Hand-over note: bare frame for a long-range micro quadcopter

I visited a distributor of drone parts. Its customers are hobby pilots who build their own craft. It wants a bare frame for a 3-inch quadcopter that makes long flights on one 18650 cell, about 1,000 a year. Pilots add all the electronics.

**What it must take**
- Cell: bare, flat top, 18.4 × 65 mm, 47 g. It goes in and out by hand with at most 40 N and stays in through flips. It gives 10 A in cruise and 20 A in short bursts.
- Four motors, 16 mm across, each on two M2 screws on a 9 mm circle, with a 5 mm opening for the shaft clip. Propellers are 76 mm.
- Flight board: up to 33 mm square with R2 corners, M2 holes on a 25.5 mm square, flown corner first on 3 mm grommets.
- Camera: 14 mm wide and high, one M2 hole in each side, body reaching 5 mm behind the holes. It tilts from level to 45° up.
- A video transmitter and a receiver, tied on.

**Targets**
- Empty frame under 30 g; the finished craft weighs about 110 g.
- The bare frame fits a case pocket 150 mm wide, 140 mm long and 35 mm high.
- Propellers clear each other and the cell by 5 mm, and stay out of a picture 120° wide.
- Each rotor pulls 0.7 N at full throttle; its axis may lean 0.5° at most.
- A 20 N knock on a motor or the camera does no lasting harm.
- It survives a 60 °C car.
- A damaged motor support is replaced with hand tools, with the electronics left soldered.

The maker has mills, lathes, routers, sheet-metal equipment and several kinds of 3D printer. Moulders, casters, finishers and catalogue houses supply the rest.

---

## What the flight asks of the frame

At 110 g the craft weighs 1.08 N, so each rotor averages 0.27 N in hover and has 0.7 N at full throttle. These are small forces. Stiffness, knocks and grams decide the sizes. The largest everyday load is the thumb that presses the cell home, up to 40 N.

## Cell above, board below

The cell in its holder is the longest item, at 76.5 mm. A 33 mm board flown corner first is 45 mm long, and the camera needs about 20 mm at the nose. In one line these make 142 mm, over the 140 mm limit. I therefore hang the board under the cell. The stack is a 10.4 mm board bay, a 2 mm plate, 2 mm arms and a 15.5 mm holder, 29.9 mm in all.

## Keeping the propellers out of the picture

A square X centred on the cell balances best. With a 142 mm diagonal, its front motors stand almost beside the camera, and the propellers leave a picture only 85° wide. I set the front motors 22.4 mm behind the camera's pivot and 120.5 mm apart. The discs then stay outside about 148° with the camera level, and about 145° at 45° of tilt.

The rear motors stand 101 mm apart and 88.7 mm behind the front ones. Propellers on the same side clear each other by 89.2 − 76 = 13.2 mm, and they clear the holder by over 7 mm in plan.

The price is balance. The rotors' centre lies 15 mm behind the cell's.

## One straight arm and one V

Both arms should pass under the holder, which then helps to clamp them. Two straight arms there could be at most 72 mm apart, and 76 mm propellers would overlap. So the front arm is straight and the rear one is a V swept back 44°. A single cross-shaped plate would save a joint, but one bent corner would scrap all of it.

Each arm is 2 mm thick with a 4.2 mm shank, so its section modulus is 4.2 × 2² / 6 = 2.8 mm³. The front motor stands 50 mm outside the clamp: 0.7 N × 50 mm / 2.8 mm³ = 12.5 MPa. The lean of the rotor axis is FL²/2EI. In aluminium at 72 GPa that is 0.25° in front and 0.3° behind, where the free length is 56 mm.

PETG of about 2 GPa would lean some 36 times as far, so the arms cannot be printed at this section. Carbon laminate would save about 3 g, but it is no stiffer at the same thickness and breaks where aluminium bends. The mass limit leaves room for aluminium 7075-T6, black anodised.

At this volume the arms are routed from sheet. The outline has no hollow corner tighter than 3 mm, so an ordinary cutter can run round it.

## A plate that holds everything in register

The middle plate is one PETG print. It has the board seat, a channel for each arm, the holder's saddles and the camera cage. Separate camera and board mounts would need their own screws and joints. PLA softens near 60 °C; PETG lasts to about 80 °C.

The saddles rise 2 mm, flush with the arms, so the holder rests on both. The channels leave 0.15 mm a side. Over 20 mm of channel, that lets a motor wander about 0.9 mm fore and aft before the screw is tight, so the diagonals are checked at assembly.

The plate prints flat with the cheeks upright. The cheeks stand 14.2 mm apart for the 14 mm camera, and its side screws are both pivot and clamp. A buttress roots each cheek in the front saddle, because a sideways knock pulls across the print layers.

## Guarding the board

The base plate is a PETG ladder, 18 mm wide, printed with its posts up. Two posts carry the middle plate and are hollowed to a vee, so that a 33 mm board clears them by 0.5 mm. Three rungs take the cable ties of the radio parts. A full-width tray would cover the board's side corners too, but it would add mass.

## Gripping a bare cell

A printed cradle with a strap would still need sprung contacts, and 1,000 a year does not justify a mould. I buy a nylon holder with gold-flashed leaf contacts. The leaf knees stand 63.4 mm apart, so a 65 mm cell presses each back 0.8 mm. Four fingers, 14.6 mm apart at their tips, each open 1.9 mm as the cell passes.

The leaves stay over 2 mm above the metal arms. Plus and minus signs in the trough show which way round the cell goes.

## Screws

One M2 × 14 screw clamps each arm, the middle plate and a post onto a nut keyed under the base. At 0.05 N m it pulls 0.05 / (0.2 × 0.002) = 125 N. Over the nut's 9.7 mm² that is 13 MPa on the PETG. The screw heads lie in the holder's slot, about 0.6 mm below the cell. Four 2.2 × 9.5 tapping screws hold the holder from below.

## Wires

The holder's solder tabs hang in a window at the front and a notch at the tail, and their leads run under the plate to the board. Motor wires follow the arms.

## Assembly and repair

1. Push the nuts into the base plate.
2. Set the middle plate on its pegs.
3. Lay in both arms and drive their screws from above.
4. Set the holder on its two tongues, plus to the tail, and drive its four screws from below, beyond the ends of the base plate.

To change an arm, take out the cell, the four holder screws and that arm's screw, and unscrew its motors. The holder lifts on its leads, which need some slack.

## Check against the brief

- **Volume, 1,000 a year:** not shown. Routing, printing and bought parts suit it, but the printer hours for 2,000 plates a year and the cost must be worked out.
- **Size:** met, 131.6 × 124.9 × 29.9 mm in a pocket of 150 × 140 × 35 mm.
- **Mass under 30 g:** met. The nominal figure is 20 g; volume times density with solid prints gives 24.6 g, which leaves 5.4 g for a strap.
- **Propeller clearance and picture:** met, over 7 mm against 5 mm, and at least about 145° against 120°.
- **Axis lean:** to be tested. The arms give 0.3° at worst; what the plastic round their clamp adds is not known.
- **Board and motors:** met. The seat has M2 holes on a 25.5 mm square, and each motor pad has two on a 9 mm circle round a 5 mm opening. The board's side corners stick out beyond the base plate.
- **Radio parts:** to be tested. The rungs take their ties, but the board hangs only 4.2 mm above the rungs.
- **Camera tilt:** met. At 45° the body clears the buttresses behind it by just under 0.5 mm and the cage floor by 0.3 mm.
- **Cell by hand, 40 N:** to be tested. I estimate 22 to 25 N in dry nylon.
- **Cell stays in through flips:** to be tested. Damp nylon may hold only about 10 N, still some 20 times the cell's weight. Holding it in a hard crash is missed: the fingers alone can let it fly out, so a thin strap over the cell and under the holder must be added before release. The 2 mm gap between the saddles leaves room for it, clear of the board, but it will make a change of cell slower. What keeps the strap from sliding along the holder, and how it goes in at assembly, must still be worked out; the model does not have it.
- **10 A and 20 A:** to be tested. At an estimated 4 mΩ, a contact makes 0.4 W in cruise and 1.6 W in a burst.
- **20 N on a motor:** the front arm yields near 500 × 2.8 / 50 = 28 N; the plate and screws around it are to be tested.
- **20 N on the camera:** to be tested. One cheek alone may see 16 MPa across its layers, against about 17. That is too close for an estimate, so the cheek's root must be thickened before release.
- **60 °C:** to be tested for loss of clamp; the PETG itself stays below softening.
- **Repair:** met, five frame screws plus those of the motors.

Other trade-offs remain. The craft is nose-heavy: with its mass centred on the cell, the front rotors carry two thirds, and steady lift falls from 2.8 to about 2.1 N. An arm with its motor rings at roughly 120 to 140 Hz, which needs a look at the gyro's signal. Only the signs guard against a reversed cell, and there is no fuse or switch. A reversed or shorted cell can start a fire, so the kit's instructions must have the pilot fit a fuse and reverse-polarity protection in the plus lead, both able to carry the 20 A bursts. They belong to the pilot's electronics and are not in the model; a pilot who leaves them out keeps the risk of fire. That hazard is still open: the distributor must be asked whether the kit should include both. The holder's underside and grip must be proved on a sample.

design.py (build123d, millimetres) builds the pieces and their assembly, and ends with product, the parts list, where each made piece names the folder of its shop programs. Its other words: bodies: what moves as one, the first standing still; joints: a tree, each at 0 in the pose drawn; flexible: thin and springy; order: each copy with the way it comes from, and how far; show: about six seconds of the product at work; flexes: a piece that bends as the hinge; carries: the load of its use; yearly: how many are made in a year; spec: the ratings, loads, sizes and flows of such a product; tools: tool points with their payload.

FILE: design.py
"""Bare frame kit of a 3-inch quadcopter that flies on one 18650 cell.

The nose points to -y. Motors, propellers, board, camera, cell and wires are the buyer's.
"""
from math import cos, radians, sin, sqrt, tan

from build123d import *


# Standard faces
cell_d = 18.4  # 18650 cell, flat top, 65 long
board_pitch = 25.5  # whoop board, four M2 on a square, turned 45 degrees; up to 33 square with corners R2
motor_pcd = 9  # 1202.5 motor, two M2 on this circle
camera_w = 14  # nano camera, one M2 in each side
m2_hole, m2_printed = 2.1, 2.3
play = 0.15  # a side, round an arm in its channel and a tongue in its slot
wide_play = 0.3  # a side, round pegs and screws that stand far apart
lead_in = 0.3

# Arms
arm_t, arm_w = 2, 4.2
front_span, front_y = 120.5, -29.2
rear_span, rear_motor_y, sweep_angle = 101, 59.5, 44
shaft_hole, hub_d, ear_d, ear_angle = 5, 8.7, 4.7, 45
flank_angle, flank_r, neck_r, waist_r = 18, 28, 10, 3
pad_l = 14
rear_y, root_w, crotch_r = 20.8, 5.8, 25
bulge_d, bulge_r = 6, 3  # makes up for the front arm's screw hole

# Base plate
base_w, base_t, base_r = 18, 1.6, 2
base_gap, base_gap_r = 7.6, 1
rung_w, rung_y, rung_pitch, rungs = 2.5, 1.4, 5.5, 3
post_w, post_l, post_h = 12, 4.2, 10.4
boss_l, boss_h = 6.4, 4.2  # 1.6 below a board that hangs on 3 mm grommets
peg_d, peg_h, peg_x = 2, 1.4, 4.2
nut_pocket_af, nut_pocket_h = 4.1, 2.6  # prints 0.1 small, so that the nut pushes in and stays

# Middle plate
plate_t, spine_w, tail_l = 2, 20, 1
seat_y, seat_side, seat_r, seat_rib = -3.3, 31.5, 2, 3.3
side_lug_d, end_lug_d, window_r = 7.6, 7, 1.2
rail_gap = 10
ridge_gap = 5.2  # room for the board's screw head
front_ridge_y, rear_ridge_y, saddle_end_y = -23.6, 15.6, 26.4
tail_pocket_w, tail_pocket_l = 8, 6
tongue_l, tongue_h = 1.8, 1  # one in each end of the holder's slot
cheek_t, cheek_h, nose_y, brow_r, chin = 2, 15, -58.6, 10, 1
cage_gap = camera_w + 0.2
cage_taper_l, cheek_gap = 5, 0.3
pivot_y, pivot_z = -51.6, 10.8  # the camera swings clear from level to 45 degrees up
lead_window_w, lead_window_l, cage_bar_w, cage_r = 8.6, 2.6, 1.8, 1.6
lead_window_back = 1
nose_bar_y, nose_bar_w, nose_bar_r = -55, 3, 1

# Cell holder, bought with its contacts
holder_l, holder_w, holder_h, holder_top_w = 76.5, 20.6, 15.5, 15.2
wall_h, end_t, slot_w = 7.3, 3.3, 7.6
cell_z, trough_r = 11, cell_d / 2 + 0.05
draft_angle, side_draft = 0.6, 2.5
finger_y, finger_l, finger_root_r, finger_corner_r = 19.8, 12, 2, 2
finger_gap, finger_h = 14.6, 15.5
finger_tip_t, finger_lead, finger_bevel = 0.5, 0.4, 0.2
finger_back_r, finger_face_r = 11, 8.2  # the face is hollow, so that only the tip bears on the cell
shell_t, pocket_l, pocket_r = 0.8, 67, 0.4  # the side walls are cored from below, and twist with the fingers
sign_x, sign_y, sign_l, sign_w, sign_depth = 6, 10.5, 3, 0.7, 0.2  # the cell's plus lies to the tail
jamb_t, tab_slot_w, leaf_slot_w = 1.5, 4, 6.9
notch_w, notch_z, notch_h, notch_depth = 7.3, 5.3, 2, 2.2
web_h, groove_l, groove_w, groove_z = 12.2, 6, 0.45, 1.6
pilot_x, pilot_y, pilot_d, pilot_h = 7.5, 36.2, 1.7, 4.4  # a blind hole under each corner

# Leaf contact; the knees stand 1.6 closer than the cell is long, and press with about 3.6 N; the curls stand 66.3 apart
strip_t, leaf_w, curl_z = 0.3, 6.4, 13.4
curl_r, curl_angle, ramp_l = 1.5, 165, 5.6
knee_r, knee_angle, skirt_l, tip_r = 1.5, 18, 5.2, 1
wing_w, wing_top, shoulder_z = 5.6, 4.4, 12.5
prong_w, prong_tip_w, slit_w, slit_top = 0.45, 0.3, 0.7, 13.1
barb_x, barb_h, barb_land, barb_play = 3.4, 1.4, 0.2, 0.3
tab_w, tab_l, tab_r, tab_hole, tab_hole_y = 3.6, 3.5, 0.6, 1, 1.5
flag_w, flag_top, flag_h, corner_r = 6, 0.9, 2, 0.3

# Screws and nuts
screw_d, screw_pitch, screw_l = 2, 0.4, 14
head_d, head_h, head_rim, key_af, key_depth = 3.5, 1.1, 0.2, 1.3, 0.8
nut_af, nut_h = 4, 1.6
tapping_d, tapping_l, point_d, point_l = 2.2, 9.5, 0.4, 1.8
pan_d, pan_h, pan_r, cross_l, cross_w, cross_depth = 4.2, 1.8, 0.8, 2, 0.5, 1.1

# Levels and places that follow
plate_z = post_h
arm_z = plate_z + plate_t
holder_z = arm_z + arm_t
board_reach = board_pitch / sqrt(2)
board_ends = [(0, seat_y + way * board_reach) for way in (-1, 1)]
board_sides = [(way * board_reach, seat_y) for way in (-1, 1)]
arm_screws = [(0, front_y), (0, rear_y)]
pegs = [(way * peg_x, y) for _, y in arm_screws for way in (-1, 1)]
holder_screws = [(i * pilot_x, j * pilot_y) for i in (-1, 1) for j in (-1, 1)]
cage_bar_y = -holder_l / 2 - lead_window_l - cage_bar_w
finger_places = {"front left finger": (-1, -1), "front right finger": (1, -1), "rear left finger": (-1, 1), "rear right finger": (1, 1)}
contact_y = holder_l / 2 - jamb_t
curl_top = (-strip_t - curl_r, curl_z + curl_r + strip_t / 2)
heel_z = tab_r + strip_t
wall_x = holder_w / 2 - wall_h * tan(radians(side_draft))
BOTTOM = (Align.CENTER, Align.CENTER, Align.MIN)
TOP = (Align.CENTER, Align.CENTER, Align.MAX)
FROM_Y = (Align.CENTER, Align.MIN)
TO_Y = (Align.CENTER, Align.MAX)


def nearest(sketch, x, y):
    return sketch.vertices().sort_by_distance((x, y, 0))[0]


def motor_screws():
    x, y = motor_pcd / 2 * cos(radians(ear_angle)), motor_pcd / 2 * sin(radians(ear_angle))
    return [(-x, y), (x, -y)]


def motor_pad():
    """A motor pad about its shaft, with a stub of the shank toward -x."""
    inner, outer = motor_screws()
    a = radians(flank_angle)
    touch = (outer[0] - ear_d / 2 * sin(a), outer[1] - ear_d / 2 * cos(a))
    heel = (touch[0] + (touch[1] + arm_w / 2) / tan(a), -arm_w / 2)
    with BuildSketch() as pad:
        Circle(hub_d / 2)
        with Locations(inner, outer):
            Circle(ear_d / 2)
        Rectangle(pad_l, arm_w, align=(Align.MAX, Align.CENTER))
        Polygon(heel, touch, outer, (0, 0), align=None)
        fillet(nearest(pad, *heel), flank_r)
        fillet(nearest(pad, inner[0] - ear_d / 2, arm_w / 2), neck_r)
        fillet([nearest(pad, 0, hub_d / 2), nearest(pad, hub_d / 2, 0)], waist_r)
        Circle(shaft_hole / 2, mode=Mode.SUBTRACT)
        with Locations(inner, outer):
            Circle(m2_hole / 2, mode=Mode.SUBTRACT)
    return pad.sketch


def front_shank():
    with BuildSketch() as shank:
        Rectangle(front_span - 2 * pad_l + 2, arm_w)
        Circle(bulge_d / 2)
        fillet(shank.vertices().filter_by_position(Axis.X, -bulge_d, bulge_d), bulge_r)
    return shank.sketch


def rear_shank():
    """The V about its screw: a straight root in front, one arc behind."""
    a = radians(sweep_angle)
    along, across = Vector(cos(a), sin(a)), Vector(-sin(a), cos(a)) * (arm_w / 2)
    end = Vector(rear_span / 2, rear_motor_y - rear_y) - along * (pad_l - 1)
    inner, outer = end + across, end - across
    crotch = (0, inner.Y - inner.X * tan(a))
    corner = (outer.X - (outer.Y + root_w / 2) / tan(a), -root_w / 2)
    right = [corner, (outer.X, outer.Y), (inner.X, inner.Y)]
    with BuildSketch() as shank:
        with BuildLine():
            FilletPolyline(right[2], crotch, (-inner.X, inner.Y), radius=crotch_r)
            Polyline(*[(-x, y) for x, y in reversed(right)], *right)
        make_face()
    return shank.sketch


def make_front_arm():
    pad, shank = motor_pad(), front_shank()
    with BuildPart() as arm:
        with BuildSketch():
            with Locations((front_span / 2, 0)):
                add(pad)
            mirror(about=Plane.YZ)
            add(shank)
            Circle(m2_hole / 2, mode=Mode.SUBTRACT)
        extrude(amount=arm_t)
    return arm.part


def make_rear_arm():
    pad, shank = mirror(motor_pad(), Plane.XZ), rear_shank()
    with BuildPart() as arm:
        with BuildSketch():
            with Locations(Location((rear_span / 2, rear_motor_y - rear_y), sweep_angle)):
                add(pad)
            mirror(about=Plane.YZ)
            add(shank)
            Circle(m2_hole / 2, mode=Mode.SUBTRACT)
        extrude(amount=arm_t)
    return arm.part


def make_base_plate():
    """A ladder that guards the board from below; the radio parts are tied to its rungs, and the arm screws' nuts lie keyed in its bosses."""
    with BuildPart() as base:
        with BuildSketch():
            with Locations((0, (front_y + rear_y) / 2)):
                RectangleRounded(base_w, rear_y - front_y + boss_l, base_r)
            bars = [rung_y + k * rung_pitch for k in range(rungs)]
            starts = [front_y + boss_l / 2] + [y + rung_w / 2 for y in bars]
            ends = [y - rung_w / 2 for y in bars] + [rear_y - boss_l / 2]
            for start, end in zip(starts, ends):
                with Locations((0, (start + end) / 2)):
                    RectangleRounded(base_gap, end - start, base_gap_r, mode=Mode.SUBTRACT)
        extrude(amount=base_t)
        for length, height in ((boss_l, boss_h), (post_l, post_h)):
            with BuildSketch():
                with Locations(arm_screws):
                    RectangleRounded(post_w, length, base_r)
            extrude(amount=height)
        with Locations([(x, y, post_h) for x, y in pegs]):
            Cylinder(peg_d / 2, peg_h, align=BOTTOM)
        chamfer(base.edges().group_by(Axis.Z)[-1], lead_in)
        with BuildSketch(Plane.XY.offset(boss_h)):  # a vee in each post, back to its screw, takes the board's corner
            with Locations((0, (front_y + rear_y) / 2)):
                RegularPolygon((rear_y - front_y) / 2, 4)
        extrude(amount=post_h - boss_h, mode=Mode.SUBTRACT)
        with BuildSketch():
            with Locations(arm_screws):
                RegularPolygon(nut_pocket_af / 2, 6, major_radius=False)
        extrude(amount=nut_pocket_h, mode=Mode.SUBTRACT)
        chamfer(base.edges(Select.LAST).group_by(Axis.Z)[0], lead_in)
        with Locations(arm_screws):
            Cylinder(m2_printed / 2, post_h, align=BOTTOM, mode=Mode.SUBTRACT)
    return base.part


def plate_outline():
    """Spine, board seat and cage floor, with their windows."""
    end, cage_w = holder_l / 2, cage_gap + 2 * cheek_t
    inner_side = seat_side - 2 * seat_rib
    with BuildSketch() as side_windows:
        with Locations((0, seat_y)):
            Rectangle(inner_side, inner_side, rotation=45)
        Rectangle(spine_w, holder_l, mode=Mode.SUBTRACT)
        fillet(side_windows.vertices().filter_by_position(Axis.X, -spine_w / 2, spine_w / 2), window_r)
        with Locations(board_sides):
            Circle(side_lug_d / 2, mode=Mode.SUBTRACT)
    with BuildSketch() as middle_window:
        with Locations((0, seat_y)):
            RectangleRounded(rail_gap, 2 * board_reach - end_lug_d / 3, window_r / 2)
        with Locations(board_ends):
            Circle(end_lug_d / 2, mode=Mode.SUBTRACT)
    with BuildSketch() as floor:
        right = [(cage_w / 2, nose_y + chin), (cage_w / 2, -end - cage_taper_l), (spine_w / 2, -end), (spine_w / 2, end + tail_l)]
        Polygon(*right, *[(-x, y) for x, y in reversed(right)], align=None)
        with Locations((0, seat_y)):
            RectangleRounded(seat_side, seat_side, seat_r, rotation=45)
        add([side_windows.sketch, middle_window.sketch], mode=Mode.SUBTRACT)
        with Locations((0, cage_bar_y)):
            RectangleRounded(cage_gap, cage_bar_y - nose_bar_y - nose_bar_w / 2, cage_r, align=TO_Y, mode=Mode.SUBTRACT)
        with Locations((0, nose_bar_y - nose_bar_w / 2)):
            RectangleRounded(cage_gap, nose_bar_w, nose_bar_r, align=TO_Y, mode=Mode.SUBTRACT)
        with Locations([(0, way * (end + (lead_window_l - lead_window_back) / 2)) for way in (-1, 1)]):
            RectangleRounded(lead_window_w, lead_window_l + lead_window_back, window_r / 2, mode=Mode.SUBTRACT)
    return floor.sketch


def saddles(floor):
    """The raised seats of the holder; the arms are keyed in the channels between them, and the front one runs on into the cage's cross bar."""
    front, rear = offset(front_shank(), play), offset(rear_shank(), play, kind=Kind.INTERSECTION)
    with BuildSketch() as seats:
        for start, stop in ((cage_bar_y, front_ridge_y), (rear_ridge_y, holder_l / 2 + tail_l)):
            with Locations((0, start)):
                Rectangle(spine_w, stop - start, align=FROM_Y)
        add(floor, mode=Mode.INTERSECT)
        with Locations((0, front_y)):
            add(front, mode=Mode.SUBTRACT)
        with Locations((0, rear_y)):
            add(rear, mode=Mode.SUBTRACT)
        with Locations((0, rear_ridge_y)):
            Rectangle(ridge_gap, root_w, mode=Mode.SUBTRACT)
        with Locations((0, saddle_end_y)):
            RectangleRounded(tail_pocket_w, tail_pocket_l, window_r, align=FROM_Y, mode=Mode.SUBTRACT)
    return seats.sketch


def make_middle_plate():
    floor = plate_outline()
    seats = saddles(floor)
    back = -holder_l / 2 - cheek_gap  # the cheeks' screws pivot the camera and clamp it at its tilt
    with BuildPart() as plate:
        extrude(floor, amount=plate_t, dir=(0, 0, 1))
        extrude(seats, amount=plate_t + arm_t, dir=(0, 0, 1))
        chamfer(plate.edges().group_by(Axis.Z)[-1], lead_in)
        with BuildSketch(Plane.YZ.offset(cage_gap / 2), Plane.YZ.offset(-cage_gap / 2 - cheek_t)) as cheek:
            Polygon((nose_y + chin, 0), (back, 0), (back, cheek_h), (nose_y, cheek_h), (nose_y, 2 * chin), align=None)
            fillet(nearest(cheek, nose_y, cheek_h), brow_r)
            with Locations((pivot_y, pivot_z)):
                Circle(m2_printed / 2, mode=Mode.SUBTRACT)
        extrude(amount=cheek_t)
        with BuildSketch(Plane.XZ.offset(-back)):  # a buttress roots each cheek in the front saddle and the cross bar
            Polygon((lead_window_w / 2, 0), (cage_gap / 2, 0), (cage_gap / 2, cheek_h), (lead_window_w / 2, plate_t + arm_t), align=None)
            mirror(about=Plane.YZ)
        extrude(amount=back - cage_bar_y, dir=(0, -1, 0))
        with BuildSketch(Plane.XY.offset(plate_t + arm_t)):
            with Locations([(0, way * (holder_l / 2 - end_t - wide_play - tongue_l / 2)) for way in (-1, 1)]):
                RectangleRounded(slot_w - 2 * play, tongue_l, window_r / 2)
        extrude(amount=tongue_h)
        chamfer(plate.edges(Select.LAST).group_by(Axis.Z)[-1], lead_in)
        with BuildSketch():
            with Locations(board_ends + board_sides + arm_screws):
                Circle(m2_printed / 2)
            with Locations(pegs):
                Circle(peg_d / 2 + wide_play)
            with Locations(holder_screws):
                Circle(tapping_d / 2 + wide_play)
        extrude(amount=plate_t + arm_t, mode=Mode.SUBTRACT)
    return plate.part


def along_holder(section, length, lean):
    """A cross section drawn out along y; length holds at z = 0, and both ends lean inward by lean."""
    top = holder_h + 1
    inset = top * tan(radians(lean))
    with BuildPart() as bar:
        extrude(Plane.XZ * section, amount=length, both=True)
        with BuildSketch(Plane.YZ):
            Polygon((-length / 2, 0), (length / 2, 0), (length / 2 - inset, top), (inset - length / 2, top), align=None)
        extrude(amount=holder_w, both=True, mode=Mode.INTERSECT)
    return bar.part


def make_holder_finger():
    """Moulded in one with the holder's right wall: it tapers from the wall's whole width, leans over the cell, and springs aside to let it in."""
    root = (sqrt(trough_r ** 2 - (cell_z - wall_h) ** 2), wall_h)
    tip, crown = (finger_gap / 2, finger_h - finger_lead), (finger_gap / 2 + finger_tip_t, finger_h)
    with BuildPart() as finger:
        with BuildSketch(Plane.XZ):
            with BuildLine():
                RadiusArc((wall_x, wall_h), crown, -finger_back_r)
                Polyline(crown, (tip[0] + finger_bevel, finger_h), tip)
                RadiusArc(tip, root, finger_face_r)
                Line(root, (wall_x, wall_h))
            make_face()
        extrude(amount=finger_l, both=True)
        with BuildSketch(Plane.YZ) as side:
            Rectangle(finger_l, finger_h, align=FROM_Y)
            fillet(side.vertices().group_by(Axis.Y)[-1], finger_corner_r)
            Rectangle(2 * finger_l, wall_h, align=FROM_Y)
            fillet([nearest(side, way * finger_l / 2, wall_h) for way in (-1, 1)], finger_root_r)
        extrude(amount=holder_w, mode=Mode.INTERSECT)
    return finger.part


def wall_pockets():
    with BuildSketch() as section:
        inner = slot_w / 2 + shell_t
        Polygon((inner, 0), (holder_w / 2 - shell_t, 0), (wall_x - shell_t, wall_h), (inner, wall_h), align=None)
        with Locations((0, cell_z)):
            Circle(trough_r + shell_t, mode=Mode.SUBTRACT)
        fillet(section.vertices().sort_by(Axis.Y)[2:], pocket_r)
    pocket = along_holder(section.sketch, pocket_l, draft_angle)
    return [pocket, Rot(Z=180) * pocket]


def polarity_signs():
    """A plus and a minus, sunk in each flank of the trough."""
    with BuildPart() as signs:
        with BuildSketch():
            with GridLocations(2 * sign_x, 2 * sign_y, 2, 2):
                Rectangle(sign_w, sign_l)
            with Locations((-sign_x, sign_y), (sign_x, sign_y)):
                Rectangle(sign_l, sign_w)
        extrude(amount=wall_h)
        with Locations((0, 0, cell_z)):
            Cylinder(trough_r + sign_depth, holder_l, rotation=(90, 0, 0), mode=Mode.INTERSECT)
    return signs.solids()


def contact_seats():
    """In each end wall: a channel for the tab, a groove for the contact's wings and prongs, and room for its curl."""
    seats = []
    for width, start, length, floor in ((tab_slot_w, contact_y - groove_w, end_t, 0),
                                        (groove_l, contact_y - groove_w, groove_w, groove_z),
                                        (leaf_slot_w, contact_y - end_t, end_t, web_h)):
        with BuildPart() as seat:
            with BuildSketch():
                with Locations((0, start)):
                    Rectangle(width, length, align=FROM_Y)
            extrude(amount=holder_h, taper=-draft_angle)
            with Locations((0, 0, floor)):
                Box(holder_w, 2 * holder_l, holder_h, align=TOP, mode=Mode.SUBTRACT)
        seats += [seat.part, Rot(Z=180) * seat.part]
    return seats


def end_notches():
    """The contacts' barbs catch in these."""
    notch = Pos(0, (holder_l - notch_depth) / 2, notch_z) * Box(notch_w, notch_depth, notch_h, align=BOTTOM)
    return [notch, Rot(Z=180) * notch]


def make_holder():
    """The trough and its end walls; nothing but the leaves stands between these, so a rewrapped cell seats too."""
    with BuildSketch() as end_wall:
        right = [(holder_w / 2, 0), (wall_x, wall_h), (holder_top_w / 2, holder_h)]
        Polygon(*right, *[(-x, z) for x, z in reversed(right)], align=None)
    with BuildSketch() as trough:
        with Locations((0, cell_z)):
            Circle(trough_r)
        with Locations((0, wall_h)):
            Rectangle(holder_w, holder_h, align=FROM_Y)
        Trapezoid(slot_w, wall_h, 90 + draft_angle, align=FROM_Y)
    block = along_holder(end_wall.sketch, holder_l, draft_angle)
    bay = along_holder(trough.sketch, holder_l - 2 * end_t, -draft_angle)
    hollows = contact_seats() + wall_pockets() + end_notches() + polarity_signs()
    with BuildPart() as holder:
        add(block)
        add(bay, mode=Mode.SUBTRACT)
        add(hollows, mode=Mode.SUBTRACT)
        with Locations(holder_screws):
            Cylinder(pilot_d / 2, pilot_h, align=BOTTOM, mode=Mode.SUBTRACT)
            Cone(pilot_d / 2 + lead_in, pilot_d / 2, lead_in, align=BOTTOM, mode=Mode.SUBTRACT)
        with Locations([(x, y, pilot_h) for x, y in holder_screws]):
            Cone(pilot_d / 2, point_d / 2, point_l, align=BOTTOM, mode=Mode.SUBTRACT)
    return holder.part


def contact_back():
    """The upright part of a contact. Its shoulders and wings bear on the jambs, above and below the knee; two barbed prongs hold it down."""
    inner = tab_w / 2 + slit_w
    outer, catch = inner + prong_w, notch_z + notch_h - barb_play
    tip_x, tip_z = outer - prong_tip_w, catch - barb_h
    with BuildSketch() as back:
        with Locations((0, groove_z)):
            Rectangle(wing_w, wing_top - groove_z, align=FROM_Y)
        fillet(back.vertices(), corner_r)
        with Locations((0, heel_z)):
            Rectangle(tab_w, curl_z - heel_z, align=FROM_Y)
        with Locations((0, shoulder_z)):
            Rectangle(leaf_w, curl_z - shoulder_z, align=FROM_Y)
        Polygon((inner, shoulder_z), (tip_x, catch), (tip_x, tip_z), (outer, tip_z), (barb_x, catch - barb_land),
                (barb_x, catch), (outer, catch), (outer, shoulder_z), align=None)
        mirror(about=Plane.YZ)
        with Locations([(way * (tab_w + slit_w) / 2, shoulder_z) for way in (-1, 1)]):
            SlotOverall(2 * (slit_top - shoulder_z), slit_w, rotation=90, mode=Mode.SUBTRACT)
    return back.sketch


def make_contact_leaf():
    """The free end of a contact's strip, from the top of its curl: ramp, knee and skirt. The cell lies toward -y."""
    mid = strip_t / 2
    with BuildPart() as leaf:
        with BuildSketch(Plane.YZ):
            with BuildLine():
                curl = JernArc(curl_top, (-1, 0), curl_r + mid, curl_angle - 90)
                ramp = Line(curl @ 1, curl @ 1 + (curl % 1) * ramp_l)
                knee = JernArc(ramp @ 1, ramp % 1, knee_r + mid, knee_angle)
                Line(knee @ 1, knee @ 1 + (knee % 1) * skirt_l)
            trace(line_width=strip_t)
        extrude(amount=leaf_w / 2, both=True)
        tip = leaf.faces().sort_by(Axis.Z)[0]
        fillet(tip.edges().sort_by(SortBy.LENGTH)[:2], tip_r)
    return leaf.part


def make_contact():
    """The fixed end of the same strip: solder flag, tab and back, up to the top of the curl."""
    mid, back = strip_t / 2, contact_back()
    with BuildPart() as contact:
        with BuildSketch(Plane.YZ):
            with BuildLine():
                JernArc((-mid, curl_z), (0, 1), curl_r + mid, 90)
            trace(line_width=strip_t)
        extrude(amount=leaf_w / 2, both=True)
        extrude(Plane.XZ * back, amount=strip_t, dir=(0, -1, 0))
        with BuildSketch(Plane.YZ):
            with BuildLine():
                FilletPolyline((-mid, notch_z), (-mid, mid), (tab_l - mid, mid), (tab_l - mid, -flag_top), radius=tab_r + mid)
            trace(line_width=strip_t)
        extrude(amount=tab_w / 2, both=True)
        with BuildSketch(Plane.XZ.offset(-tab_l)):
            with Locations((0, -flag_top - flag_h)):
                RectangleRounded(flag_w, flag_h, corner_r, align=FROM_Y)
        extrude(amount=strip_t)
        with BuildSketch():
            with Locations((0, tab_hole_y)):
                RectangleRounded(tab_hole, tab_hole, corner_r)
        extrude(amount=strip_t, mode=Mode.SUBTRACT)
    return contact.part


def make_arm_screw():
    """Button head socket screw M2; its head stays 0.6 below the cell."""
    with BuildPart() as screw:
        with BuildSketch(Plane.XZ):
            with BuildLine():
                rim, crown = (head_d / 2, head_rim), (head_d / 4, head_h)
                Polyline(crown, (0, head_h), (0, 0), (head_d / 2, 0), rim)
                RadiusArc(rim, crown, -head_d / 2)
            make_face()
        revolve(axis=Axis.Z)
        Cylinder(screw_d / 2, screw_l, align=TOP)
        chamfer(screw.edges().sort_by(Axis.Z)[0], lead_in)
        with BuildSketch(Plane.XY.offset(head_h)):
            RegularPolygon(key_af / 2, 6, major_radius=False)
        extrude(amount=-key_depth, mode=Mode.SUBTRACT)
    return screw.part


def make_arm_nut():
    """Hexagon nut ISO 4032 M2."""
    with BuildPart() as nut:
        with BuildSketch():
            RegularPolygon(nut_af / 2, 6, major_radius=False)
            Circle(screw_d / 2, mode=Mode.SUBTRACT)
        extrude(amount=nut_h)
    return nut.part


def make_holder_screw():
    """Pan head tapping screw with a cross recess."""
    with BuildPart() as screw:
        Cylinder(pan_d / 2, pan_h, align=BOTTOM)
        fillet(screw.edges().sort_by(Axis.Z)[-1], pan_r)
        Cylinder(tapping_d / 2, tapping_l - point_l, align=TOP)
        with Locations((0, 0, -tapping_l)):
            Cone(point_d / 2, tapping_d / 2, point_l, align=BOTTOM)
        with BuildSketch(Plane.XY.offset(pan_h)):
            Rectangle(cross_l, cross_w)
            Rectangle(cross_w, cross_l)
        extrude(amount=-cross_depth, mode=Mode.SUBTRACT)
    return screw.part


if __name__ == "__main__":
    finger, contact, leaf = make_holder_finger(), make_contact(), make_contact_leaf()
    arm_screw, arm_nut, holder_screw = make_arm_screw(), make_arm_nut(), make_holder_screw()
    assembly = Compound(children=[
        Location((0, 0, 0)) * make_base_plate(),  # Base plate-1
        Location((0, 0, plate_z)) * make_middle_plate(),  # Middle plate-1
        Location((0, front_y, arm_z)) * make_front_arm(),  # Front arm-1
        Location((0, rear_y, arm_z)) * make_rear_arm(),  # Rear arm-1
        Location((0, 0, holder_z)) * make_holder(),  # Holder-1
        *[Location((0, j * finger_y, holder_z), (0, 0, 90 - 90 * i)) * finger for i, j in finger_places.values()],  # Holder finger
        Location((0, -contact_y, holder_z), (0, 0, 180)) * contact,  # Contact-1
        Location((0, contact_y, holder_z)) * contact,  # Contact-2
        Location((0, -contact_y, holder_z), (0, 0, 180)) * leaf,  # Contact leaf-1
        Location((0, contact_y, holder_z)) * leaf,  # Contact leaf-2
        *[Location((x, y, holder_z)) * arm_screw for x, y in arm_screws],  # Arm screw
        *[Location((x, y, nut_pocket_h - nut_h)) * arm_nut for x, y in arm_screws],  # Arm nut
        *[Location((x, y, plate_z), (180, 0, 0)) * holder_screw for x, y in holder_screws],  # Holder screw
    ])

leaf_grip, leaf_travel = 6.5, 12  # degrees: on a seated cell, and with the knee pushed back level with the curl
finger_grip, finger_travel = 5.7, 14  # degrees: on a seated cell, and as its widest line passes
thrust, thumb = 0.7, 40  # newtons: a rotor at full throttle, and a thumb that presses the cell home
cell_kg = 0.047
cell_holder = f"18650 cell holder {holder_l} x {holder_w} x {holder_h}, snap-in, with two gold-flashed leaf contacts and solder tabs"
leaves = {"front leaf": ("Contact leaf-1", -1), "rear leaf": ("Contact leaf-2", 1)}
fingers = {name: (f"Holder finger-{k + 1}", i, j) for k, (name, (i, j)) in enumerate(finger_places.items())}

product = {
    "name": "Quadcopter frame",
    "yearly": 1000,
    "pieces": {
        "Front arm": {"folder": "front_arm", "material": "aluminium 7075-T6", "finish": "#38383a anodised"},
        "Rear arm": {"folder": "rear_arm", "material": "aluminium 7075-T6", "finish": "#38383a anodised"},
        "Base plate": {"folder": "base_plate", "material": "PETG", "finish": "#1c1b1e plastic"},
        "Middle plate": {"folder": "middle_plate", "material": "PETG", "finish": "#1c1b1e plastic"},
        # One bought unit: a moulding with its fingers, and two strips. What springs is listed apart from what stays
        "Holder": {"bought": cell_holder, "material": "PA6 V0", "finish": "#29282a plastic"},
        "Holder finger": {"bought": cell_holder, "material": "PA6 V0", "finish": "#29282a plastic", "flexible": True},
        "Contact": {"bought": cell_holder, "material": "phosphor bronze", "finish": "gold", "flexible": True},
        "Contact leaf": {"bought": cell_holder, "material": "phosphor bronze", "finish": "gold", "flexible": True},
        "Arm screw": {"bought": f"button head socket screw M2x{screw_l} with nylon locking patch", "material": "steel", "finish": "blackened steel",
                      "threads": [{"male": True, "d": screw_d, "pitch": screw_pitch, "from": [0, 0, 0], "to": [0, 0, -screw_l]}]},
        "Arm nut": {"bought": "ISO4032 M2"},
        "Holder screw": {"bought": f"TAPPING {tapping_d}x{tapping_l}", "finish": "blackened steel"},
    },
    "bodies": {"frame": ["Base plate-1"], **{name: [copy] for name, (copy, *_) in (leaves | fingers).items()}},
    # The kit has no drives and no cables. Its one rail is the cell's: 3.7 V, 10 A in cruise and 20 A at most,
    # from the two contacts' solder flags to the buyer's board, which drives the four motors.
    # It has no fuse or switch, and only the signs in the trough guard against a reversed cell; pulling the cell cuts the power.
    "tools": [{"on": "Holder-1", "at": [0, 0, holder_z + cell_z], "payload_kg": cell_kg}],
    "carries": [{"on": ["Holder-1"], "newtons": thumb}],
    "joints": [
        *[{"name": name, "type": "hinge", "on": "frame", "moves": name, "flexes": copy, "range": [0, leaf_travel], "axis": [j, 0, 0],
           "at": [0, j * (contact_y + curl_top[0]), holder_z + curl_top[1]]} for name, (copy, j) in leaves.items()],
        *[{"name": name, "type": "hinge", "on": "frame", "moves": name, "flexes": copy, "range": [0, finger_travel], "axis": [0, i, 0],
           "at": [i * trough_r, j * finger_y, holder_z + wall_h]} for name, (copy, i, j) in fingers.items()],
    ],
    "order": [
        {"put": ["Base plate-1"]},
        {"put": ["Arm nut-1", "Arm nut-2"], "from": [0, 0, -1], "travel": 8},
        {"put": ["Middle plate-1"], "from": [0, 0, 1], "travel": 10},
        {"put": ["Front arm-1", "Rear arm-1"], "from": [0, 0, 1], "travel": 20},
        {"put": ["Arm screw-1", "Arm screw-2"], "from": [0, 0, 1], "travel": 20},
        {"put": ["Holder-1", "Contact-1", "Contact-2", *[copy for copy, *_ in (leaves | fingers).values()]], "from": [0, 0, 1], "travel": 20},
        {"put": [f"Holder screw-{k + 1}" for k in range(len(holder_screws))], "from": [0, 0, -1], "travel": 18},
    ],
    "show": [
        {"move": {name: finger_travel for name in fingers}, "seconds": 1.2},
        {"move": {**{name: leaf_grip for name in leaves}, **{name: finger_grip for name in fingers}}, "seconds": 1.8},
        {"move": {**{name: 0 for name in leaves}, **{name: finger_travel for name in fingers}}, "seconds": 1.8},
        {"move": {name: 0 for name in fingers}, "seconds": 1.2},
    ],
    "spec": {
        "size": [130, 125, None],
        "grams": 20,
        "mates": [["Middle plate-1", f"holes {board_pitch}"], ["Front arm-1", f"PCD {motor_pcd}"], ["Rear arm-1", f"PCD {motor_pcd}"]],
        "loads": [{"on": copy, "newtons": thrust, "way": [0, 0, 1], "at": [way * span / 2, y, holder_z]}
                  for copy, span, y in (("Front arm-1", front_span, front_y), ("Rear arm-1", rear_span, rear_motor_y)) for way in (-1, 1)],
    },
}
